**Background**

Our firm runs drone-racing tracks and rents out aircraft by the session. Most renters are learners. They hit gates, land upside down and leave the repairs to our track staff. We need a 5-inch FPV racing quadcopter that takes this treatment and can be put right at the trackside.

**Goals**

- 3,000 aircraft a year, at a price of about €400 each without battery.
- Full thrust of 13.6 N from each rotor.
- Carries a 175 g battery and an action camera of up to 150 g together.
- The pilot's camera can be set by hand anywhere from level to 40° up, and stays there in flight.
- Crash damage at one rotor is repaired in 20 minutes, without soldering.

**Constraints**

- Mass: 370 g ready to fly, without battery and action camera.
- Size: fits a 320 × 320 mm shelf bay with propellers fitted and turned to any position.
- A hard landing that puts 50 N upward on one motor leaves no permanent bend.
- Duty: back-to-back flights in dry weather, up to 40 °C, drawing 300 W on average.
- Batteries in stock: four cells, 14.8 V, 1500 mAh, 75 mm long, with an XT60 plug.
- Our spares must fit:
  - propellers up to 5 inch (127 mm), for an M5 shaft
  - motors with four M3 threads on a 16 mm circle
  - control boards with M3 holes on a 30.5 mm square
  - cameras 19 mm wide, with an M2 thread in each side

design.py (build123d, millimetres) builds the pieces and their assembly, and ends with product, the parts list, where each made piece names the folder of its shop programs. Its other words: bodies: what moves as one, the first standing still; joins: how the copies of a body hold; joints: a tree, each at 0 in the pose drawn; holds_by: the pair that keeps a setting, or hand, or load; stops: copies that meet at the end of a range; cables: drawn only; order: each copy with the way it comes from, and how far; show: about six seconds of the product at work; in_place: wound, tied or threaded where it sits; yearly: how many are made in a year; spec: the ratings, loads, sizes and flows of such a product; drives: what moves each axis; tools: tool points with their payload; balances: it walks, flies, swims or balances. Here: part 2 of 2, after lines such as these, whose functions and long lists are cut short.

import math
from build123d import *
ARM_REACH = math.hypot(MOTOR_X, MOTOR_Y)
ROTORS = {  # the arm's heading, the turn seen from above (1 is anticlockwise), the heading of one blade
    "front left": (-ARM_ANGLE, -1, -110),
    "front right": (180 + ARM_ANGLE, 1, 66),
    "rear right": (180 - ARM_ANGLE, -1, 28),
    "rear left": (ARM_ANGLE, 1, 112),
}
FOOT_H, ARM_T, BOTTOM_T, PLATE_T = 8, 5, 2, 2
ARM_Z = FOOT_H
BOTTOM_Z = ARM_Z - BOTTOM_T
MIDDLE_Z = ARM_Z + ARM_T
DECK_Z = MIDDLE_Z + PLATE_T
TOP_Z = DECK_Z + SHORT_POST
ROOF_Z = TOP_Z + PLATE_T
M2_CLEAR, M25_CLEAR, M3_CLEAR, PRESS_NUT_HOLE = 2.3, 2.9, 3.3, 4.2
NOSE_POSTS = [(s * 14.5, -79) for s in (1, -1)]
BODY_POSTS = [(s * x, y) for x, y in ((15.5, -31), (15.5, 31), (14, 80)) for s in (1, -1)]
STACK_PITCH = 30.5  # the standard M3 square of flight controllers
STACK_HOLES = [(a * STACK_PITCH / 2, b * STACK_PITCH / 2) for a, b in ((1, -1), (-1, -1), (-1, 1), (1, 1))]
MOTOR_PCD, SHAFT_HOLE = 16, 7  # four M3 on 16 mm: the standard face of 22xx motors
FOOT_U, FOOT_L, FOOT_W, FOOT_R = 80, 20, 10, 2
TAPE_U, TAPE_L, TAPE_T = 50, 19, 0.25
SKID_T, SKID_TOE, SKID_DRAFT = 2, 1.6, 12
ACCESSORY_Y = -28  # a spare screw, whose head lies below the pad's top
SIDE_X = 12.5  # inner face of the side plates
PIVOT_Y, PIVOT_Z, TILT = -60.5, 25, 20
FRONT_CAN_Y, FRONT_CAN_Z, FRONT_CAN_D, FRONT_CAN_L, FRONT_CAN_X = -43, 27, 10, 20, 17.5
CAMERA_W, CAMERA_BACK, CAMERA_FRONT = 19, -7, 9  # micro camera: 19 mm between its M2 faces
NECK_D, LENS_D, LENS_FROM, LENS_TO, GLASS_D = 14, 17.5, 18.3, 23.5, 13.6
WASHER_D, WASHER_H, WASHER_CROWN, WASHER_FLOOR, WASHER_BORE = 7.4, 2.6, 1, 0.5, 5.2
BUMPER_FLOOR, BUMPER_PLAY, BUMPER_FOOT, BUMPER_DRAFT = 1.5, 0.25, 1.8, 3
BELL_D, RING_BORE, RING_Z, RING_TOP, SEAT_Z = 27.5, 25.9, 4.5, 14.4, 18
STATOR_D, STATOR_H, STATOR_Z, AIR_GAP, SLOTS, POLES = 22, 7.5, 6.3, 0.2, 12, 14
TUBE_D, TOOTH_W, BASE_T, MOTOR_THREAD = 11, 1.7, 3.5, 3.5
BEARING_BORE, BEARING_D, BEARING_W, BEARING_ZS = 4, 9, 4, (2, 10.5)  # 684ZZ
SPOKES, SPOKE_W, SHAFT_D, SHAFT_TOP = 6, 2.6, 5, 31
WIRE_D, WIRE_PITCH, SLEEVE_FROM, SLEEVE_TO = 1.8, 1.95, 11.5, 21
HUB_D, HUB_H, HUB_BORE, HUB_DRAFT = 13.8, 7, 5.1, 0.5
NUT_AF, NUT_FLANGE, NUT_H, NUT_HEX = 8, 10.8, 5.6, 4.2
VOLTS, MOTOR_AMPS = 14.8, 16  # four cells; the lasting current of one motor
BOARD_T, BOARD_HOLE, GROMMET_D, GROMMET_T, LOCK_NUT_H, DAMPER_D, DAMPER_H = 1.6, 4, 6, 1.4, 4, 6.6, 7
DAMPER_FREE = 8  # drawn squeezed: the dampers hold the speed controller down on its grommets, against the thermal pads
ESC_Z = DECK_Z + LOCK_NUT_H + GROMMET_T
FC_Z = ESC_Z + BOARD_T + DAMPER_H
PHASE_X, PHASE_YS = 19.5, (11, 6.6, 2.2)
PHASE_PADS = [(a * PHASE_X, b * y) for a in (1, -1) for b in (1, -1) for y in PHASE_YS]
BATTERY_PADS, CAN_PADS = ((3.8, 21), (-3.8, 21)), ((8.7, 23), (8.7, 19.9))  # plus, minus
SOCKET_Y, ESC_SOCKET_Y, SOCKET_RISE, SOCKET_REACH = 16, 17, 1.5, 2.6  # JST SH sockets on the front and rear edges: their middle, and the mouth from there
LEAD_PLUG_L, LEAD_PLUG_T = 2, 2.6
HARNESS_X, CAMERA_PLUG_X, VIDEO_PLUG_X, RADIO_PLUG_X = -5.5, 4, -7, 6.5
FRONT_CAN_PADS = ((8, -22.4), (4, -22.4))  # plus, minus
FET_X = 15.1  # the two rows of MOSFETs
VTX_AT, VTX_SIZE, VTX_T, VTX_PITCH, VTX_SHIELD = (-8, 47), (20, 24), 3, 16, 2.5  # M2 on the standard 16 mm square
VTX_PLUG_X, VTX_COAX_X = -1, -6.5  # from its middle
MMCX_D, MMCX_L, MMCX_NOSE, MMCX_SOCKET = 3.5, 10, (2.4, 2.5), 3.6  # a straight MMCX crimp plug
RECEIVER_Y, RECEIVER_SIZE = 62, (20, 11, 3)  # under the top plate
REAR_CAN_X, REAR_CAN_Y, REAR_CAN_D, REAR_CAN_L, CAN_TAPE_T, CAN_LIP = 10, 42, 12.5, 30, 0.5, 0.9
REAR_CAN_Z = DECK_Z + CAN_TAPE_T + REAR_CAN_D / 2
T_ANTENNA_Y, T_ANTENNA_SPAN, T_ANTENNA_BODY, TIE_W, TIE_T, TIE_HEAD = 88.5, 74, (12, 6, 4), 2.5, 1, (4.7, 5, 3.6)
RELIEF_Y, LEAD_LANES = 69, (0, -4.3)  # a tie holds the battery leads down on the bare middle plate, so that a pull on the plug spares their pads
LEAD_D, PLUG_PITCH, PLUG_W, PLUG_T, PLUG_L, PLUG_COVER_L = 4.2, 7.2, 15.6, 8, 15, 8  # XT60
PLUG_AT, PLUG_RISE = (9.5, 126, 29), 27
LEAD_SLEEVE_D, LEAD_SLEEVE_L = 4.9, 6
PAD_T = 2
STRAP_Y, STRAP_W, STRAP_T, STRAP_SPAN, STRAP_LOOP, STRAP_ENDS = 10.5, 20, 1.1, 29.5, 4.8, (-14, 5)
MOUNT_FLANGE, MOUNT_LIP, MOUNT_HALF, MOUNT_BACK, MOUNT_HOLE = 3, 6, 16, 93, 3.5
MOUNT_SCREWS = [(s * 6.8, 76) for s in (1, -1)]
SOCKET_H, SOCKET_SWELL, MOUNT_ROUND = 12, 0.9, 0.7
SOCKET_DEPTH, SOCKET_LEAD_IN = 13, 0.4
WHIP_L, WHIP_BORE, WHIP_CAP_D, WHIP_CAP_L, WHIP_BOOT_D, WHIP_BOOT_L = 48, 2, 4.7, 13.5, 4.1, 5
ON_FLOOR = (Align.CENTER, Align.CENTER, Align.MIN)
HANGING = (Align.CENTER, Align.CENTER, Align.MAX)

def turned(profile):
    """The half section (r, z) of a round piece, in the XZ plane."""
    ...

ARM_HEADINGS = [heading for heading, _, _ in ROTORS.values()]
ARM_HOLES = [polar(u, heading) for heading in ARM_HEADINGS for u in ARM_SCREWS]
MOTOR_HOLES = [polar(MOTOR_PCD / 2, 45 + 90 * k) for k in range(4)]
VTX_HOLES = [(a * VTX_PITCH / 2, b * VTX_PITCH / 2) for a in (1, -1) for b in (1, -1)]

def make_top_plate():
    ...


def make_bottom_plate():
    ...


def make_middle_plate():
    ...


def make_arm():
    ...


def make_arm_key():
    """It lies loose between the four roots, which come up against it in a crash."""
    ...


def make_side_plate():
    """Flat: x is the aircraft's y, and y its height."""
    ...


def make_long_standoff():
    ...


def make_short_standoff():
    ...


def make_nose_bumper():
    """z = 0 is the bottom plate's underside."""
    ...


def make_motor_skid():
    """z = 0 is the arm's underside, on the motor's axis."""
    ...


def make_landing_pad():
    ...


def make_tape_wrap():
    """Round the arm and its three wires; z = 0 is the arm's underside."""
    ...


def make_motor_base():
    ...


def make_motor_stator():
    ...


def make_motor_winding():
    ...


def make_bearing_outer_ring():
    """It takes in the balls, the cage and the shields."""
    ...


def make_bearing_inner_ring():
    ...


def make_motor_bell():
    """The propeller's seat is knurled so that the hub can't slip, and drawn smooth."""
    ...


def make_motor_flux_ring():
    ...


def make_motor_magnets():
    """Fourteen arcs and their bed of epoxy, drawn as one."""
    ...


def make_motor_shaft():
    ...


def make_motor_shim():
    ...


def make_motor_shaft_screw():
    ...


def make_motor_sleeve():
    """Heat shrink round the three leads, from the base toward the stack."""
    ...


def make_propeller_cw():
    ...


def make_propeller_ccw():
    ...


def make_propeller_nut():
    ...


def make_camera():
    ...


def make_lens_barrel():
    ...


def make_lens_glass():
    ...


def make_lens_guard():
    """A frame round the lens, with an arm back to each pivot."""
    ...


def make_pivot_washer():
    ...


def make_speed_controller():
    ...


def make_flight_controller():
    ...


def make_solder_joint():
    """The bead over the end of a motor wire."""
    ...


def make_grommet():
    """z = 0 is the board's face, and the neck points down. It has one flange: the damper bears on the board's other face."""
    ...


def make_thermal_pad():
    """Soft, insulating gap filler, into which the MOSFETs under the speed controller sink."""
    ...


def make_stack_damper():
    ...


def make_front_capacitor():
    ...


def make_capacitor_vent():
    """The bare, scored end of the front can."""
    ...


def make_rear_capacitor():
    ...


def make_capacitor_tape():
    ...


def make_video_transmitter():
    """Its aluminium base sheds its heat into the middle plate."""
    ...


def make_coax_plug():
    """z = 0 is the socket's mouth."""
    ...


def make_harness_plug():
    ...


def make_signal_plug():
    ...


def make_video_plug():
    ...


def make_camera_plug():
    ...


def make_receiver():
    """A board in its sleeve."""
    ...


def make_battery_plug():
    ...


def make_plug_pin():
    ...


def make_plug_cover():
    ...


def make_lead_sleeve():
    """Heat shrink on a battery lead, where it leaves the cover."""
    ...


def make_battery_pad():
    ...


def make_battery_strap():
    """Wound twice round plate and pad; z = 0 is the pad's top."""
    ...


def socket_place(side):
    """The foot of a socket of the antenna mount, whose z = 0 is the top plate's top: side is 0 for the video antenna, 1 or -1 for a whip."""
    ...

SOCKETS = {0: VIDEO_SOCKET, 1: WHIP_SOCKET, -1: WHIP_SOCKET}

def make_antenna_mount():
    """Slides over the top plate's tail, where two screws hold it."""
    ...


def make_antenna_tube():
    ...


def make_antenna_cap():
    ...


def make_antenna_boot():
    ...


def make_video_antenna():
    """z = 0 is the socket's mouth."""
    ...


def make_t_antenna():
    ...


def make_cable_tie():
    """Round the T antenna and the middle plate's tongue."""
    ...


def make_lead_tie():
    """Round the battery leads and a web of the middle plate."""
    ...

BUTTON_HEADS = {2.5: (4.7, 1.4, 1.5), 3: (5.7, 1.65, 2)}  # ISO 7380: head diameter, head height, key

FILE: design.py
def button_screw(d, length):
    head, high, key = BUTTON_HEADS[d]
    with BuildPart() as screw:
        with BuildSketch(Plane.XZ):
            with BuildLine():
                Polyline((0.65 * key, high), (0, high), (0, -length), (0.4 * d, -length), (d / 2, 0.1 * d - length), (d / 2, 0), (head / 2, 0), (head / 2, 0.25))
                RadiusArc((0.65 * key, high), (head / 2, 0.25), 0.55 * head)
            make_face()
        revolve(axis=Axis.Z)
        with BuildSketch(Plane.XY.offset(high)):
            RegularPolygon(key / 2, 6, major_radius=False)
        extrude(amount=-0.7 * high, mode=Mode.SUBTRACT)
    return screw.part


def m2_screw(length):
    """ISO 4762."""
    with BuildPart() as screw:
        Cylinder(1.9, 2, align=ON_FLOOR)
        chamfer(screw.edges().sort_by(Axis.Z)[-1], 0.2)
        Cylinder(1, length, align=HANGING)
        with BuildSketch(Plane.XY.offset(2)):
            RegularPolygon(0.75, 6, major_radius=False)
        extrude(amount=-1.2, mode=Mode.SUBTRACT)
    return screw.part


def make_standoff_screw():
    return button_screw(3, 8)


def make_motor_screw():
    return button_screw(3, 10)


def make_arm_screw():
    return button_screw(3, 12)


def make_accessory_screw():
    return button_screw(3, 5)


def make_stack_screw():
    return button_screw(3, 25)


def make_mount_screw():
    return button_screw(2.5, 10)


def make_camera_screw():
    return m2_screw(8)


def make_transmitter_screw():
    return m2_screw(4)


def make_stack_lock_nut():
    """ISO 10511 M3."""
    with BuildPart() as nut:
        with BuildSketch():
            RegularPolygon(2.75, 6, major_radius=False)
        extrude(amount=2.4)
        revolve(turned([(1.5, 0), (2.75, 0), (3.2, 0.3), (3.2, 2.1), (2.75, 2.4), (1.5, 2.4)]), Axis.Z, mode=Mode.INTERSECT)
        revolve(turned([(1.5, 2.4), (2.6, 2.4), (2.6, LOCK_NUT_H, 0.4), (1.5, LOCK_NUT_H)]), Axis.Z)
    return nut.part


def make_press_nut():
    """Its flange lies on the far side of the plate, so that the screw draws it home."""
    with BuildPart() as nut:
        Cylinder(3.15, 1.5, align=ON_FLOOR)
        Cylinder(PRESS_NUT_HOLE / 2, 0.9, align=HANGING)
        Hole(1.5)
    return nut.part


def make_mount_insert():
    with BuildPart() as insert:
        Cylinder(MOUNT_HOLE / 2, 4, align=HANGING)
        Hole(1.25)
    return insert.part


# ---------------------------------------------------------------- Places
FLIP, FLATS_ACROSS = Rot(180, 0, 0), Rot(0, 0, 30)
ARMS = [Rot(0, 0, heading) for heading in ARM_HEADINGS]
MOTORS = [arm * Pos(ARM_REACH, 0, MIDDLE_Z) for arm in ARMS]
HUBS = [Pos(motor.position) * Pos(0, 0, SEAT_Z) * Rot(0, 0, blade) for motor, (_, _, blade) in zip(MOTORS, ROTORS.values())]
CAMERA = Pos(0, PIVOT_Y, PIVOT_Z) * Rot(90 - TILT, 0, 0)
PIVOTS = [CAMERA * Rot(0, 90 * s, 0) * Pos(0, 0, SIDE_X + PLATE_T) for s in (1, -1)]
FRONT_CAN = Pos(FRONT_CAN_X - FRONT_CAN_L, FRONT_CAN_Y, FRONT_CAN_Z) * Rot(0, 90, 0)
REAR_CAN = Pos(REAR_CAN_X, REAR_CAN_Y, REAR_CAN_Z) * Rot(-90, 0, 0)
MOUTHS = {side: Pos(0, 0, ROOF_Z) * socket_place(side) * Pos(0, 0, SOCKET_H) for side in SOCKETS}
WHIPS = [MOUTHS[1], MOUTHS[-1]]
ESC_TOP, FC_TOP, RECEIVER_Z = ESC_Z + BOARD_T, FC_Z + BOARD_T, TOP_Z - RECEIVER_SIZE[2]
VTX = Pos(*VTX_AT, DECK_Z)
FORWARD, MOUTH_Y = Rot(0, 0, 180), SOCKET_Y + SOCKET_REACH
HARNESS_PLUGS = [Pos(HARNESS_X, -ESC_SOCKET_Y - SOCKET_REACH, ESC_TOP + SOCKET_RISE) * FORWARD, Pos(HARNESS_X, -MOUTH_Y, FC_TOP + SOCKET_RISE) * FORWARD]
CAMERA_PLUGS = [Pos(CAMERA_PLUG_X, -MOUTH_Y, FC_TOP + SOCKET_RISE) * FORWARD, CAMERA * Pos(0, -4, CAMERA_BACK + 1) * Rot(-90, 0, 0)]
SIGNAL_PLUG = Pos(RADIO_PLUG_X, MOUTH_Y, FC_TOP + SOCKET_RISE)
VIDEO_PLUGS = [Pos(VIDEO_PLUG_X, MOUTH_Y, FC_TOP + SOCKET_RISE), VTX * Pos(VTX_PLUG_X, 0.1 - VTX_SIZE[1] / 2, VTX_T + SOCKET_RISE) * FORWARD]
COAX_PLUG = VTX * Pos(VTX_COAX_X, VTX_SIZE[1] / 2, VTX_T + MMCX_SOCKET / 2) * Rot(-90, 0, 0)
PLUG = Pos(PLUG_AT) * Rot(PLUG_RISE - 90, 0, 0) * Pos(0, 0, PLUG_COVER_L)


def copies(piece, places):
    return [place * piece for place in places]


def at_level(points, z, turn=Rot(0, 0, 0)):
    return [Pos(x, y, z) * turn for x, y in points]


if __name__ == "__main__":
    bearing_seats = [motor * Pos(0, 0, z) for motor in MOTORS for z in BEARING_ZS]
    assembly = Compound(children=[
        Pos(0, 0, BOTTOM_Z) * make_bottom_plate(),  # Bottom plate-1
        Pos(0, 0, MIDDLE_Z) * make_middle_plate(),  # Middle plate-1
        Pos(0, 0, TOP_Z) * make_top_plate(),  # Top plate-1
        *copies(make_arm(), [arm * Pos(0, 0, ARM_Z) for arm in ARMS]),  # Arm
        Pos(0, 0, ARM_Z) * make_arm_key(),  # Arm key-1
        *copies(make_side_plate(), [Plane.YZ.offset(x).location for x in (SIDE_X, -SIDE_X - PLATE_T)]),  # Side plate
        *copies(make_long_standoff(), at_level(NOSE_POSTS, ARM_Z, FLATS_ACROSS)),  # Long standoff
        *copies(make_short_standoff(), at_level(BODY_POSTS, DECK_Z, FLATS_ACROSS)),  # Short standoff
        Pos(0, 0, BOTTOM_Z) * make_nose_bumper(),  # Nose bumper-1
        *copies(make_motor_skid(), [motor * Pos(0, 0, -ARM_T) for motor in MOTORS]),  # Motor skid
        *copies(make_landing_pad(), [arm * Pos(FOOT_U, 0, 0) for arm in ARMS]),  # Landing pad
        *copies(make_tape_wrap(), [arm * Pos(TAPE_U, 0, ARM_Z) for arm in ARMS]),  # Tape wrap
        *copies(make_press_nut(), [*at_level(ARM_HOLES, DECK_Z), Pos(0, ACCESSORY_Y, TOP_Z) * FLIP]),  # Press nut
        *copies(make_arm_screw(), at_level(ARM_HOLES, BOTTOM_Z, FLIP)),  # Arm screw
        *copies(make_standoff_screw(), at_level(BODY_POSTS, MIDDLE_Z, FLIP) + at_level(NOSE_POSTS + BODY_POSTS, ROOF_Z)),  # Standoff screw
        *copies(make_motor_screw(), at_level(NOSE_POSTS, BOTTOM_Z - BUMPER_FLOOR, FLIP)),  # Bumper screw
        *copies(make_motor_screw(), [motor * place for motor in MOTORS for place in at_level(MOTOR_HOLES, -ARM_T - SKID_T, FLIP)]),  # Motor screw, thread lock
        *copies(make_motor_base(), MOTORS),  # Motor base
        *copies(make_motor_stator(), MOTORS),  # Motor stator
        *copies(make_motor_winding(), MOTORS),  # Motor winding
        *copies(make_motor_sleeve(), MOTORS),  # Motor lead sleeve
        *copies(make_bearing_outer_ring(), bearing_seats),  # Motor bearing outer ring
        *copies(make_bearing_inner_ring(), bearing_seats),  # Motor bearing inner ring
        *copies(make_motor_bell(), MOTORS),  # Motor bell
        *copies(make_motor_flux_ring(), MOTORS),  # Motor flux ring
        *copies(make_motor_magnets(), MOTORS),  # Motor magnets
        *copies(make_motor_shaft(), MOTORS),  # Motor shaft
        *copies(make_motor_shim(), [motor * Pos(0, 0, BEARING_ZS[0]) * FLIP for motor in MOTORS]),  # Motor shim
        *copies(make_motor_shaft_screw(), [motor * Pos(0, 0, BEARING_ZS[0] - 0.3) * FLIP for motor in MOTORS]),  # Motor shaft screw
        *copies(make_propeller_cw(), HUBS[0::2]),  # Propeller CW
        *copies(make_propeller_ccw(), HUBS[1::2]),  # Propeller CCW
        *copies(make_propeller_nut(), [hub * Pos(0, 0, HUB_H) for hub in HUBS]),  # Propeller nut
        *copies(make_stack_screw(), at_level(STACK_HOLES, MIDDLE_Z, FLIP)),  # Stack screw
        *copies(make_stack_lock_nut(), at_level(STACK_HOLES, DECK_Z) + at_level(STACK_HOLES, FC_TOP + GROMMET_T)),  # Stack lock nut
        *copies(make_grommet(), at_level(STACK_HOLES, ESC_Z, FLIP) + at_level(STACK_HOLES, FC_Z + BOARD_T)),  # Grommet
        *copies(make_thermal_pad(), at_level([(FET_X, 0), (-FET_X, 0)], DECK_Z)),  # Thermal pad
        Pos(0, 0, ESC_Z) * make_speed_controller(),  # Speed controller-1
        *copies(make_solder_joint(), at_level(PHASE_PADS, ESC_TOP)),  # Solder joint
        *copies(make_stack_damper(), at_level(STACK_HOLES, ESC_Z + BOARD_T)),  # Stack damper
        Pos(0, 0, FC_Z) * make_flight_controller(),  # Flight controller-1
        *copies(make_harness_plug(), HARNESS_PLUGS),  # Harness plug
        SIGNAL_PLUG * make_signal_plug(),  # Signal plug-1
        *copies(make_video_plug(), VIDEO_PLUGS),  # Video plug
        *copies(make_camera_plug(), CAMERA_PLUGS),  # Camera plug
        CAMERA * make_camera(),  # Camera-1
        CAMERA * make_lens_barrel(),  # Lens barrel-1
        CAMERA * make_lens_glass(),  # Lens glass-1
        CAMERA * make_lens_guard(),  # Lens guard-1
        *copies(make_pivot_washer(), PIVOTS),  # Pivot washer
        *copies(make_camera_screw(), [pivot * Pos(0, 0, WASHER_FLOOR) for pivot in PIVOTS]),  # Camera screw
        FRONT_CAN * make_front_capacitor(),  # Front capacitor-1
        FRONT_CAN * Pos(0, 0, FRONT_CAN_L - 0.6) * make_capacitor_vent(),  # Front capacitor end-1
        VTX * make_video_transmitter(),  # Video transmitter-1
        COAX_PLUG * make_coax_plug(),  # Coax plug-1
        *copies(make_transmitter_screw(), [VTX * place for place in at_level(VTX_HOLES, -PLATE_T, FLIP)]),  # Transmitter screw
        Pos(REAR_CAN_X, REAR_CAN_Y + REAR_CAN_L / 2, DECK_Z) * make_capacitor_tape(),  # Capacitor tape-1
        REAR_CAN * make_rear_capacitor(),  # Rear capacitor-1
        Pos(0, RECEIVER_Y, RECEIVER_Z) * make_receiver(),  # Receiver-1
        Pos(0, T_ANTENNA_Y, DECK_Z) * make_t_antenna(),  # T antenna-1
        Pos(0, 0, MIDDLE_Z) * make_cable_tie(),  # Cable tie-1
        Pos(0, RELIEF_Y, MIDDLE_Z) * make_lead_tie(),  # Lead tie-1
        PLUG * make_battery_plug(),  # Battery plug-1
        PLUG * make_plug_cover(),  # Battery plug cover-1
        *copies(make_plug_pin(), [PLUG * Pos(s * PLUG_PITCH / 2, 0, PLUG_L - 8) for s in (1, -1)]),  # Battery plug pin
        PLUG * Pos(PLUG_PITCH / 2, 0, -PLUG_COVER_L - LEAD_SLEEVE_L) * make_lead_sleeve(),  # Red lead sleeve-1
        PLUG * Pos(-PLUG_PITCH / 2, 0, -PLUG_COVER_L - LEAD_SLEEVE_L) * make_lead_sleeve(),  # Black lead sleeve-1
        Pos(0, ACCESSORY_Y, ROOF_Z) * make_accessory_screw(),  # Accessory screw-1
        Pos(0, 0, ROOF_Z) * make_battery_pad(),  # Battery pad-1
        Pos(0, STRAP_Y, ROOF_Z + PAD_T) * make_battery_strap(),  # Battery strap-1
        Pos(0, 0, ROOF_Z) * make_antenna_mount(),  # Antenna mount-1
        *copies(make_mount_insert(), at_level(MOUNT_SCREWS, TOP_Z - MOUNT_LIP + 0.1, FLIP)),  # Mount insert
        *copies(make_mount_screw(), at_level(MOUNT_SCREWS, ROOF_Z + MOUNT_FLANGE - 0.1)),  # Mount screw
        MOUTHS[0] * make_video_antenna(),  # Video antenna-1
        *copies(make_antenna_tube(), [whip * Pos(0, 0, -SOCKET_DEPTH) for whip in WHIPS]),  # Antenna tube
        *copies(make_antenna_boot(), WHIPS),  # Antenna boot
        *copies(make_antenna_cap(), [whip * Pos(0, 0, WHIP_L - SOCKET_DEPTH - WHIP_CAP_L + 1.2) for whip in WHIPS]),  # Antenna cap
    ])


# ---------------------------------------------------------------- Product
def named(piece, *numbers):
    return [f"{piece}-{n}" for n in numbers]


def every(piece, count):
    return named(piece, *range(1, count + 1))


def point(place, x=0, y=0, z=0):
    return [round(v, 3) for v in (place * Pos(x, y, z)).position]


def way(place, x=0, y=0, z=0):
    return [round(v, 4) for v in (place * Pos(x, y, z)).position - place.position]


def made(folder, material, finish, **more):
    return {"folder": folder, "material": material, "finish": finish, **more}


def bought(name, material, finish, grams, **more):
    return {"bought": name, "material": material, "finish": finish, "grams": grams, **more}


def thread(d, pitch, start, end, male=False):
    return {"male": male, "d": d, "pitch": pitch, "from": list(start), "to": list(end)}


def cable(d, colour, *points):
    return {"d": d, "finish": f"{colour} rubber", "through": [list(p) if isinstance(p[0], str) else ["frame", list(p[0]), list(p[1])] for p in points]}


ALLOY, LAMINATE = "aluminium 7075-T6", "phenolic laminate"
CARBON, BLACK, YELLOW, IVORY = "#2c2d30 plastic", "#17171a plastic", "#f2e21e plastic", "#d8d2b4 plastic"
MOTOR = "brushless outrunner motor 2207.5, 2550 KV, 16.8 V, 43 A, shaft 5, sensorless"
FPV_CAMERA = "FPV camera 19 mm, 5 V 0.6 W, M12 lens 2.1 mm"
XT60 = "XT60 male plug with cover, 60 A"
FRONT_CAPACITOR = "electrolytic capacitor 470 uF 35 V, 10 x 20"
ZIP_TIE = "nylon zip tie, 2.5 wide"
BLACK_SCREW = {"finish": "blackened steel"}

MOTOR_FIXED = ("Motor base", "Motor stator", "Motor winding", "Motor lead sleeve")
MOTOR_TURNING = ("Motor bell", "Motor flux ring", "Motor magnets", "Motor shaft", "Motor shim", "Motor shaft screw")
PROPELLERS = ["Propeller CW-1", "Propeller CCW-1", "Propeller CW-2", "Propeller CCW-2"]
CAMERA_UNIT = ["Camera-1", "Lens barrel-1", "Lens glass-1"]
UP, DOWN, FORE, AFT, LEFT, RIGHT = [0, 0, 1], [0, 0, -1], [0, -1, 0], [0, 1, 0], [1, 0, 0], [-1, 0, 0]
# Payload. The action camera's mount, still to be designed, is to bolt down under the four front screws of the top plate (M3 on 29 and 31 by 48), and the 75 mm battery then lies aft of it, under the strap
BATTERY_KG, BATTERY_Y, ACTION_KG, ACTION_Y = 0.175, 20, 0.15, -50
PAYLOAD_KG = round(BATTERY_KG + ACTION_KG, 3)
TILT_DOWN, TILT_UP = -14.2, 49  # where the guard meets the bottom plate, and the lens holder the top plate


def rotor_parts(n):
    return [f"{piece}-{n}" for piece in MOTOR_TURNING] + named("Motor bearing inner ring", 2 * n - 1, 2 * n)


def motor_parts(n):
    return [f"{piece}-{n}" for piece in MOTOR_FIXED] + named("Motor bearing outer ring", 2 * n - 1, 2 * n) + rotor_parts(n)


def put(names, side, travel):
    return {"put": names, "from": side, "travel": travel}


def phase_wires():
    """Three from each motor: through its sleeve, along the arm under the tape, and up to the pads."""
    for arm, motor in zip(ARMS, MOTORS):
        sx, sy = (math.copysign(1, v) for v in (motor.position.X, motor.position.Y))
        inward, level = way(arm, -1), MIDDLE_Z + WIRE_D / 2 + 0.1
        for k, pad in enumerate(PHASE_YS):
            v = sx * sy * WIRE_PITCH * (1 - k)
            yield cable(WIRE_D, "black", (point(arm, ARM_REACH - 7.2, v, level + 0.4), inward), (point(arm, ARM_REACH - SLEEVE_TO, v, level + 0.4), inward), (point(arm, TAPE_U + TAPE_L + 1, v, level), inward),
                        (point(arm, TAPE_U - 1, v, level), inward), (point(arm, 38 - k, v * 1.3 - sx * sy * 1.5, level + 4.5), way(arm, -1, -0.2 * sx * sy, 0.5)),
                        ((sx * PHASE_X, sy * pad, ESC_Z + BOARD_T + WIRE_D / 2), (-sx, -0.4 * sy, 0)))


def battery_leads():
    """Over the video transmitter, down to their tie on the plate, and up over the T antenna."""
    level, tied = ESC_TOP + LEAD_D / 2, DECK_Z + LEAD_D / 2
    for (x, y), colour, side, lane in zip(BATTERY_PADS, ("#e8503a", "black"), (1, -1), LEAD_LANES):
        yield cable(LEAD_D, colour, ((x, y, level), AFT), ((lane, 40, level - 0.6), (0, 1, -0.05)), ((lane, RELIEF_Y - 19, level - 1.2), (0, 1, -0.1)), ((lane, RELIEF_Y - 9.5, tied + 3.2), (0, 1, -0.55)), ((lane, RELIEF_Y, tied), AFT),
                    ((lane + 0.5, RELIEF_Y + 9, tied + 2.5), (0.1, 1, 0.55)), ((lane + 2 + side / 2, T_ANTENNA_Y, level - 1.4), (0.3, 1, 0.1)), ((lane + 7 + 1.5 * side, 104, level - 1), (0.35, 1, 0.05)),
                    (point(PLUG, side * PLUG_PITCH / 2, 0, -PLUG_COVER_L - LEAD_SLEEVE_L), way(PLUG, z=1)), (point(PLUG, side * PLUG_PITCH / 2), way(PLUG, z=1)))


def capacitor_leads():
    """Both cans are soldered to the speed controller, so that no plug carries their ripple."""
    for (x, y), colour, offset in zip(CAN_PADS, ("red", "black"), (-2.5, 2.5)):
        yield cable(1.2, colour, ((x, y, ESC_TOP + 0.6), (0, 1, 0.3 + offset / 8)), ((REAR_CAN_X - 1, 32, REAR_CAN_Z + offset + 0.8), (0.1, 1, -0.15)), ((REAR_CAN_X, REAR_CAN_Y, REAR_CAN_Z + offset), AFT))
    for (x, y), colour, offset, bow in zip(FRONT_CAN_PADS, ("#e8503a", "black"), (1.8, -1.8), (10.5, 6.5)):
        back, high = FRONT_CAN_X - FRONT_CAN_L, FRONT_CAN_Z + 7.5
        yield cable(1.5, colour, ((back, FRONT_CAN_Y - offset, FRONT_CAN_Z - 3), RIGHT), ((back - 5.5, FRONT_CAN_Y - offset, FRONT_CAN_Z + 2.5), UP), ((back + 1, FRONT_CAN_Y - offset, high), LEFT),
                    ((bow, FRONT_CAN_Y - offset + 8, high), (0, 1, -0.2)), ((bow + 0.5, -28, FRONT_CAN_Z + 2), (-0.2, 1, -1)), ((x, y, ESC_TOP + 0.75), (0, 0.6, -1)))


def at_plug(plug, x, outward=1):
    """Where a wire leaves a plug, or enters it."""
    return point(plug, x, LEAD_PLUG_L - 1), way(plug, y=outward)


def signal_leads():
    for k, colour in enumerate(("black", "red", "orange", "white", "white", "white", "white", "black")):
        x = k - 3.5
        yield cable(0.7, colour, at_plug(HARNESS_PLUGS[0], -x), ((HARNESS_X + x, -26.5, (ESC_TOP + FC_TOP) / 2 + SOCKET_RISE), UP), at_plug(HARNESS_PLUGS[1], -x, -1))
    for k, colour in enumerate(("red", "black", "orange")):
        x = k - 1
        yield cable(0.7, colour, ("camera", *at_plug(CAMERA_PLUGS[1], x)), ((x + 1, -46, 15), (0, 1, -0.1)), ((x + CAMERA_PLUG_X, -33, 22), (0, 0.5, 1)), at_plug(CAMERA_PLUGS[0], -x, -1))
    for k, colour in enumerate(("black", "red", "black", "orange", "white")):
        x = k - 2
        yield cable(0.7, colour, at_plug(VIDEO_PLUGS[0], x), ((VTX_AT[0] + VTX_PLUG_X + x, 27.5, 26), (0, 0.2, -1)), at_plug(VIDEO_PLUGS[1], -x, -1))
    for k, colour in enumerate(("white", "orange", "black", "#e8503a")):
        x = RADIO_PLUG_X + k - 1.5  # straight aft over the capacitor and up to the receiver: too short to reach a propeller
        yield cable(0.7, colour, at_plug(SIGNAL_PLUG, k - 1.5), ((x + 1, REAR_CAN_Y + 4, FC_TOP + 1), AFT), ((x + 1, RECEIVER_Y - 3, RECEIVER_Z), (0, 0.3, 1)))


def antenna_leads():
    inlets, edge = {side: point(mouth, z=-SOCKET_H - 11) for side, mouth in MOUTHS.items()}, RECEIVER_Y + 3
    yield cable(1.8, "black", (point(COAX_PLUG, z=MMCX_L), AFT), ((-8, 77, 25), (1, 0.5, 1)), (inlets[0], way(MOUTHS[0], z=1)), (point(MOUTHS[0], z=-SOCKET_DEPTH), way(MOUTHS[0], z=1)))
    for side in (1, -1):
        yield cable(1.1, "black", ((side * 3, edge, RECEIVER_Z), (0, 0.7, -1)), ((side * 3.8, 76.5, RECEIVER_Z - 6.8), AFT), (inlets[side], way(MOUTHS[side], z=1)), (point(MOUTHS[side], z=-SOCKET_DEPTH), way(MOUTHS[side], z=1)),
                    (point(MOUTHS[side], z=WHIP_L - SOCKET_DEPTH), way(MOUTHS[side], z=1)))
    yield cable(1.1, "black", ((-8, edge, RECEIVER_Z), (0, 0.2, -1)), ((-9, 70.5, 25), (0, 0.5, -1)), ((-8.5, 78, DECK_Z + 2.5), (0.2, 1, -0.3)), ((-5, T_ANTENNA_Y - T_ANTENNA_BODY[1] / 2, DECK_Z + 1.5), (0.2, 1, 0)))


product = {
    "name": "FPV racing quadcopter drone, 5 inch",
    "yearly": 3000,
    "balances": True,
    "pieces": {
        "Bottom plate": made("bottom_plate", ALLOY, "black anodised"),
        "Middle plate": made("middle_plate", ALLOY, "black anodised"),
        "Top plate": made("top_plate", LAMINATE, CARBON),
        "Arm": made("arm", ALLOY, "black anodised"),
        "Arm key": made("arm_key", ALLOY, "black anodised"),
        "Side plate": made("side_plate", LAMINATE, CARBON),
        "Long standoff": made("long_standoff", "aluminium 6061-T6", "black anodised"),
        "Short standoff": made("short_standoff", "aluminium 6061-T6", "black anodised"),
        "Nose bumper": made("nose_bumper", "PA6", "#303033 plastic"),
        "Motor skid": made("motor_skid", "PA6-GF30", BLACK),
        "Landing pad": made("landing_pad", "foam", "black rubber"),
        "Propeller CW": made("propeller_cw", "PC", YELLOW),
        "Propeller CCW": made("propeller_ccw", "PC", YELLOW),
        "Lens guard": made("lens_guard", "TPU", "#6f6962 plastic"),  # smoky and translucent
        "Pivot washer": made("pivot_washer", "aluminium 6061-T6", "black anodised"),
        "Speed controller": made("speed_controller", "FR4", BLACK),
        "Flight controller": made("flight_controller", "FR4", BLACK),
        "Battery pad": made("battery_pad", "rubber EPDM", "#3c3d40 rubber"),
        "Antenna mount": made("antenna_mount", "TPU", "#f5d90f plastic"),
        "Antenna tube": made("antenna_tube", "PP", BLACK),
        "Motor base": bought(MOTOR, "aluminium 7075", "black anodised", 3.2, threads=[thread(3, 0.5, (x, y, 0), (x, y, MOTOR_THREAD)) for x, y in MOTOR_HOLES]),
        "Motor stator": bought(MOTOR, "electrical steel", "#4d6b3c paint", 7.8),
        "Motor winding": bought(MOTOR, "copper", "copper", 6.2),
        "Motor lead sleeve": bought(MOTOR, "polyolefin", "black rubber", 0.1),
        "Motor bearing outer ring": bought(MOTOR, "bearing steel", "steel", 0.7),
        "Motor bearing inner ring": bought(MOTOR, "bearing steel", "steel", 0.3),
        "Motor bell": bought(MOTOR, "aluminium 7075", "black anodised", 2),
        "Motor flux ring": bought(MOTOR, "steel", "black paint", 5),
        "Motor magnets": bought(MOTOR, "neodymium", "nickel", 6.4),
        "Motor shaft": bought(MOTOR, "titanium", "steel", 1.5, threads=[thread(5, 0.8, (0, 0, SEAT_Z + HUB_H - 2), (0, 0, SHAFT_TOP), male=True)]),
        "Motor shim": bought(MOTOR, "brass", "brass", 0.05),
        "Motor shaft screw": bought(MOTOR, "steel", "steel", 0.3),
        "Propeller nut": bought("flanged nylon-insert lock nut M5", "steel", "blackened steel", 1.5, threads=[thread(5, 0.8, (0, 0, 0), (0, 0, NUT_H - 0.4))]),
        "Press nut": {"bought": "CLINCH M3", **BLACK_SCREW},  # the hardened kind, whose knurl cuts into 7075 and laminate
        "Accessory screw": {"bought": "ISO7380 M3x5", **BLACK_SCREW},
        "Arm screw": {"bought": "ISO7380 M3x12", **BLACK_SCREW},
        "Standoff screw": {"bought": "ISO7380 M3x8", **BLACK_SCREW},
        "Bumper screw": {"bought": "ISO7380 M3x10", **BLACK_SCREW},
        "Motor screw, thread lock": {"bought": "ISO7380 M3x10", **BLACK_SCREW},
        "Stack screw": {"bought": "ISO7380 M3x25", **BLACK_SCREW},
        "Mount screw": {"bought": "ISO7380 M2.5x10", **BLACK_SCREW},
        "Camera screw": {"bought": "ISO4762 M2x8", **BLACK_SCREW},  # with a nylon locking patch, since it turns with the camera
        "Transmitter screw": {"bought": "ISO4762 M2x4", **BLACK_SCREW},
        "Stack lock nut": {"bought": "ISO10511 M3", **BLACK_SCREW},
        "Mount insert": {"bought": "INSERT M2.5x4"},
        "Grommet": bought("silicone flight controller grommet M3, 4 mm hole", "silicone", "#d9d21e rubber", 0.05),

        "Stack damper": bought(f"silicone stack damper M3 x {DAMPER_FREE}, 50 Shore A", "silicone", "black rubber", 0.2),
        "Thermal pad": bought("self-adhesive thermal pad 24 x 6 x 6, soft silicone with boron nitride, 6 W/mK, 1.5 g/cm3", "silicone", "#2f3033 rubber", 1.3),
        "Tape wrap": bought("cloth harness tape 19 mm", "fabric", "#28282a rubber", 0.3),  # matt cloth
        # The camera's M2 threads are brass inserts in its case
        "Camera": bought(FPV_CAMERA, "ABS", BLACK, 4.5, threads=[thread(12, 0.5, (0, 0, LENS_FROM - 2), (0, 0, LENS_FROM - 9)), *(thread(2, 0.4, (s * CAMERA_W / 2, 0, 0), (s * (CAMERA_W / 2 - 3), 0, 0)) for s in (1, -1))]),
        "Lens barrel": bought(FPV_CAMERA, "aluminium", "#3a3a3e paint", 2.5, threads=[thread(12, 0.5, (0, 0, LENS_FROM - 8), (0, 0, LENS_FROM), male=True)]),
        "Lens glass": bought(FPV_CAMERA, "glass", "clear", 0.7),
        "Front capacitor": bought(FRONT_CAPACITOR, "aluminium", "#101218 plastic", 2.2),
        "Front capacitor end": bought(FRONT_CAPACITOR, "aluminium", "aluminium", 0.05),
        "Rear capacitor": bought("electrolytic capacitor 1500 uF 35 V, low ESR, 12.5 x 30", "aluminium", "#101218 plastic", 5.5),
        "Capacitor tape": bought("double-sided acrylic foam tape 8 x 26", "foam", "grey rubber", 0.1),
        "Video transmitter": bought("video transmitter 5.8 GHz, 9 V 3 W, on an aluminium plate", "aluminium", "grey anodised", 5, threads=[thread(2, 0.4, (x, y, 0), (x, y, VTX_T - 0.3)) for x, y in VTX_HOLES]),
        "Receiver": bought("dual-band radio receiver 5 V 0.5 W, with two whips and an adhesive back", "FR4", BLACK, 2),
        "T antenna": bought("T antenna with coaxial lead", "PVC", BLACK, 1.5),
        "Cable tie": bought(ZIP_TIE, "PA6", BLACK, 0.2, flexible=True),
        "Lead tie": bought(ZIP_TIE, "PA6", BLACK, 0.2, flexible=True),
        "Coax plug": bought("MMCX straight plug, on its lead", "brass", "gold", 0.5),
        "Solder joint": bought("lead-free solder SAC305", "tin", "steel", 0.05),
        "Video antenna": bought("5.8 GHz circularly polarised antenna with MMCX lead", "PC", "#232326 plastic", 4.5),
        "Antenna boot": bought("heat-shrink sleeve 4 x 5", "polyolefin", "black rubber", 0.03),
        "Antenna cap": bought("vinyl end cap 3 x 13", "PVC", "black rubber", 0.15),
        "Battery plug": bought(XT60, "PA6", "#f7bd45 plastic", 1.6),
        "Battery plug cover": bought(XT60, "PA6", "#626268 plastic", 0.8),
        "Battery plug pin": bought(XT60, "brass", "gold", 0.5),
        "Red lead sleeve": bought(XT60, "polyolefin", "#e8503a rubber", 0.03),
        "Black lead sleeve": bought(XT60, "polyolefin", "black rubber", 0.03),
        "Harness plug": bought("JST SH plug, 8 ways, on its lead", "PA6", IVORY, 0.1),
        "Signal plug": bought("JST SH plug, 4 ways, on its lead", "PA6", IVORY, 0.05),
        "Video plug": bought("JST SH plug, 5 ways, on its lead", "PA6", IVORY, 0.06),
        "Camera plug": bought("JST SH plug, 3 ways, on its lead", "PA6", IVORY, 0.04),
        "Battery strap": bought("hook-and-loop battery strap 20 x 220", "fabric", "#2a2b2f rubber", 4),  # matt webbing, drawn without its buckle and last 35 mm
    },
    "bodies": {
        "frame": ["Bottom plate-1"],
        **{f"{name} rotor": [*rotor_parts(n), PROPELLERS[n - 1], f"Propeller nut-{n}"] for n, name in enumerate(ROTORS, 1)},
        "camera": [*CAMERA_UNIT, "Camera plug-2", "Lens guard-1", *every("Pivot washer", 2), *every("Camera screw", 2)],
    },
    "joins": [
        *[[nut, "Middle plate-1", "press"] for nut in every("Press nut", 8)],
        ["Press nut-9", "Top plate-1", "press"],
        *[[insert, "Antenna mount-1", "press"] for insert in every("Mount insert", 2)],  # knurled, and pressed in hot
        # Pads, tapes and the receiver stick by their own adhesive backs
        *[[f"Landing pad-{n}", f"Arm-{n}", "glue"] for n in range(1, 5)],
        *[[f"Tape wrap-{n}", f"Arm-{n}", "glue"] for n in range(1, 5)],
        *[[pad, "Middle plate-1", "glue"] for pad in every("Thermal pad", 2)],
        ["Battery pad-1", "Top plate-1", "glue"],
        ["Battery strap-1", "Battery pad-1", "tie"],  # it goes round pad and top plate, and closes on itself by hook and loop
        ["Front capacitor-1", "Side plate-1", "glue"],  # a bead of neutral silicone
        *[[joint, "Speed controller-1", "solder"] for joint in every("Solder joint", len(PHASE_PADS))],
        ["Capacitor tape-1", "Middle plate-1", "glue"],
        ["Rear capacitor-1", "Capacitor tape-1", "glue"],
        ["Receiver-1", "Top plate-1", "glue"],
        ["Cable tie-1", "Middle plate-1", "tie"],
        ["Cable tie-1", "T antenna-1", "tie"],
        ["Lead tie-1", "Middle plate-1", "tie"],
        # Each antenna is pushed home in a closed socket, whose squeeze holds it with some 40 N
        *[[antenna, "Antenna mount-1", "press"] for antenna in ("Video antenna-1", *every("Antenna tube", 2))],
        *[[f"Antenna tube-{n}", other, "press"] for n in (1, 2) for other in (f"Antenna boot-{n}", f"Antenna cap-{n}")],  # the cap is pushed on, the boot shrunk on hot
    ],
    "joints": [
        *[{"name": f"{name} rotor", "type": "hinge", "on": "frame", "moves": f"{name} rotor", "at": point(motor, z=STATOR_Z), "axis": [0, 0, turn]} for motor, (name, (_, turn, _)) in zip(MOTORS, ROTORS.items())],
        {"name": "camera tilt", "type": "hinge", "on": "frame", "moves": "camera", "at": point(CAMERA), "axis": RIGHT, "range": [TILT_DOWN - TILT, TILT_UP - TILT], "holds_by": ["Lens guard-1", "Side plate-1"]},
    ],
    "stops": [
        {"joint": "camera tilt", "at": TILT_DOWN - TILT, "between": ["Lens guard-1", "Bottom plate-1"]},
        {"joint": "camera tilt", "at": TILT_UP - TILT, "between": ["Camera-1", "Top plate-1"]},
    ],
    # 3.74 mN m an ampere: 16 A lasting and 40 A for seconds; 28,300 rpm under the propeller.
    "drives": [{"joint": f"{name} rotor", "by": [f"Motor stator-{n}", f"Motor magnets-{n}"], "rated": 0.06, "peak": 0.15, "speed": 28300 * 6} for n, name in enumerate(ROTORS, 1)],
    # The tool point lies under the common centre of mass of the battery and the action camera.
    "tools": [{"on": "Battery pad-1", "at": [0, round((BATTERY_KG * BATTERY_Y + ACTION_KG * ACTION_Y) / PAYLOAD_KG, 1), ROOF_Z + PAD_T], "payload_kg": PAYLOAD_KG}],
    # Rails. Battery: four cells, 14.8 V (16.8 V full), 20 A on average, 64 A in a climb and 160 A for seconds, through the XT60 plug and two 12 AWG leads to the speed controller.
    # There is no fuse or switch: pulling the plug isolates the aircraft, and the radio arms and disarms the motors.
    # The flight controller cuts the battery's current back to 60 A before the plug overheats.
    # The speed controller sheds 8 W at 64 A through two thermal pads (3 K/W) into the middle plate, and on into the arms, which lie in the propellers' wash (2 K/W).
    # At 160 A it warms by 4 K a second; its controllers turn the power down at 100 C.
    # Both capacitors lie across this rail at the speed controller. The harness carries only the flight controller's own supply, 0.35 A.
    # On the speed controller: 9 V 0.1 A for the gate drivers, 3.3 V 0.1 A for the four controllers. On the flight controller: 9 V 0.9 A, 5 V 0.9 A and 3.3 V 0.3 A.
    # Each motor: a three-phase bridge of its own (45 A for ten seconds), and three 20 AWG wires; they also carry the back EMF that tells the rotor's place. There are no brakes or encoders.
    # Flight controller: battery, current signal and four motor commands by the eight-way harness. Gyro, accelerometer and barometer are on the board.
    # Camera: 5 V and video by a three-way lead. Video transmitter: 9 V, video, a return for each, and control by a five-way lead, and a coaxial lead to its antenna.
    # Receiver: 5 V and a serial port by a four-way lead, and a coaxial lead with a U.FL plug to each of its three antennas.
    "cables": [*phase_wires(), *battery_leads(), *capacitor_leads(), *signal_leads(), *antenna_leads()],
    # Wires are soldered as their boards go in, and screws into metal get thread lock. The propellers go on after the motors' test run.
    # The upper stack nuts are run down on a gauge between the boards, to the dampers' fitted height; these then squeeze the thermal pads with some 30 N.
    # The top deck is finished on the bench: the whips and the MMCX plug are threaded through the mount, and the tubes slid over the whips. Its leads are plugged in through the open sides once it is on.
    "order": [
        put(["Middle plate-1"], UP, 10),
        put(every("Press nut", 8), UP, 10),
        put(every("Stack screw", 4), DOWN, 30),
        put(every("Stack lock nut", 4), UP, 30),
        put(every("Short standoff", 6), UP, 10),
        put(every("Standoff screw", 6), DOWN, 15),
        put(["Video transmitter-1", "T antenna-1"], UP, 40),
        put(every("Transmitter screw", 4), DOWN, 10),
        put(["Video plug-2"], FORE, 4),
        {"put": ["Cable tie-1"], "in_place": "tied"},
        put(["Arm key-1"], DOWN, 10),
        put(every("Arm", 4), DOWN, 10),
        put(["Bottom plate-1"], DOWN, 10),
        put(every("Arm screw", 8), DOWN, 20),
        put(["Nose bumper-1"], DOWN, 10),
        put(every("Long standoff", 2), UP, 40),
        put(every("Bumper screw", 2), DOWN, 15),
        *[put(motor_parts(n), UP, 20) for n in range(1, 5)],
        put(every("Motor skid", 4), DOWN, 10),
        put(every("Motor screw, thread lock", 16), DOWN, 15),
        put(every("Landing pad", 4), DOWN, 10),
        put(every("Thermal pad", 2), UP, 30),
        put(every("Grommet", 4), UP, 30),
        put(["Speed controller-1"], UP, 30),
        put(every("Solder joint", len(PHASE_PADS)), UP, 5),
        {"put": every("Tape wrap", 4), "in_place": "wound"},
        put(["Capacitor tape-1"], UP, 30),
        put(["Rear capacitor-1"], UP, 30),
        put(["Battery plug-1", "Battery plug cover-1", *every("Battery plug pin", 2), "Red lead sleeve-1", "Black lead sleeve-1"], AFT, 20),
        {"put": ["Lead tie-1"], "in_place": "tied"},
        put(every("Stack damper", 4), UP, 25),
        put(["Flight controller-1"], UP, 20),
        put(named("Grommet", 5, 6, 7, 8), UP, 15),
        put(named("Stack lock nut", 5, 6, 7, 8), UP, 15),
        put([*every("Harness plug", 2), "Camera plug-1"], FORE, 4),
        put(["Video plug-1"], AFT, 4),
        {"group": "camera cage", "steps": [
            put(["Lens guard-1"], UP, 10),
            put(CAMERA_UNIT, way(CAMERA, z=-1), 35),
            put(["Camera plug-2"], way(CAMERA, z=-1), 5),
            put(["Side plate-1"], LEFT, 10),
            put(["Side plate-2"], RIGHT, 10),
            put(["Pivot washer-1"], LEFT, 10),
            put(["Pivot washer-2"], RIGHT, 10),
            put(["Camera screw-1"], LEFT, 12),
            put(["Camera screw-2"], RIGHT, 12),
            put(["Front capacitor-1", "Front capacitor end-1"], LEFT, 25)]},
        put(["@camera cage"], UP, 45),
        {"group": "top deck", "steps": [
            put(["Top plate-1"], UP, 10),
            put(["Press nut-9"], DOWN, 10),
            put(["Accessory screw-1"], UP, 10),
            put(["Battery pad-1"], UP, 10),
            put(["Antenna mount-1"], AFT, 20),
            put(every("Mount insert", 2), DOWN, 10),
            put(every("Mount screw", 2), UP, 15),
            put(["Receiver-1"], DOWN, 10),
            put(["Video antenna-1"], way(MOUTHS[0], z=1), 20),
            *[put([f"Antenna tube-{n}"], way(whip, z=1), 50) for n, whip in enumerate(WHIPS, 1)],
            *[put([f"{piece}-{n}"], way(whip, z=1), travel) for n, whip in enumerate(WHIPS, 1) for piece, travel in (("Antenna boot", 45), ("Antenna cap", 20))]]},
        put(["@top deck"], UP, 20),
        put(named("Standoff screw", *range(7, 15)), UP, 12),
        put(["Signal plug-1"], AFT, 4),
        {"put": ["Coax plug-1"], "path": [[0, 4, 0], [-15, 0, 0]]},
        {"put": ["Battery strap-1"], "in_place": "wound"},
        put(PROPELLERS, UP, 20),
        put(every("Propeller nut", 4), UP, 15),
    ],
    "show": [
        {"move": {"camera tilt": -TILT}, "seconds": 0.8},
        {"move": {"camera tilt": 45 - TILT}, "seconds": 1},
        {"move": {f"{name} rotor": 720 for name in ROTORS}, "seconds": 1.5},
        {"move": {f"{name} rotor": 4320 for name in ROTORS}, "seconds": 3, "steady": True},
    ],
    "spec": {
        "grams": 370,
        "volts": VOLTS,
        "watts": 300,  # the mean of a flight
        "mates": [["Middle plate-1", f"holes {STACK_PITCH}"], ["Arm-1", f"PCD {MOTOR_PCD}"]],
        "loads": [{"on": "Motor base-1", "newtons": 13.6, "way": UP}, {"on": "Motor base-3", "newtons": 50, "way": UP}],  # one rotor's full thrust, and a hard landing on one arm
    },
}
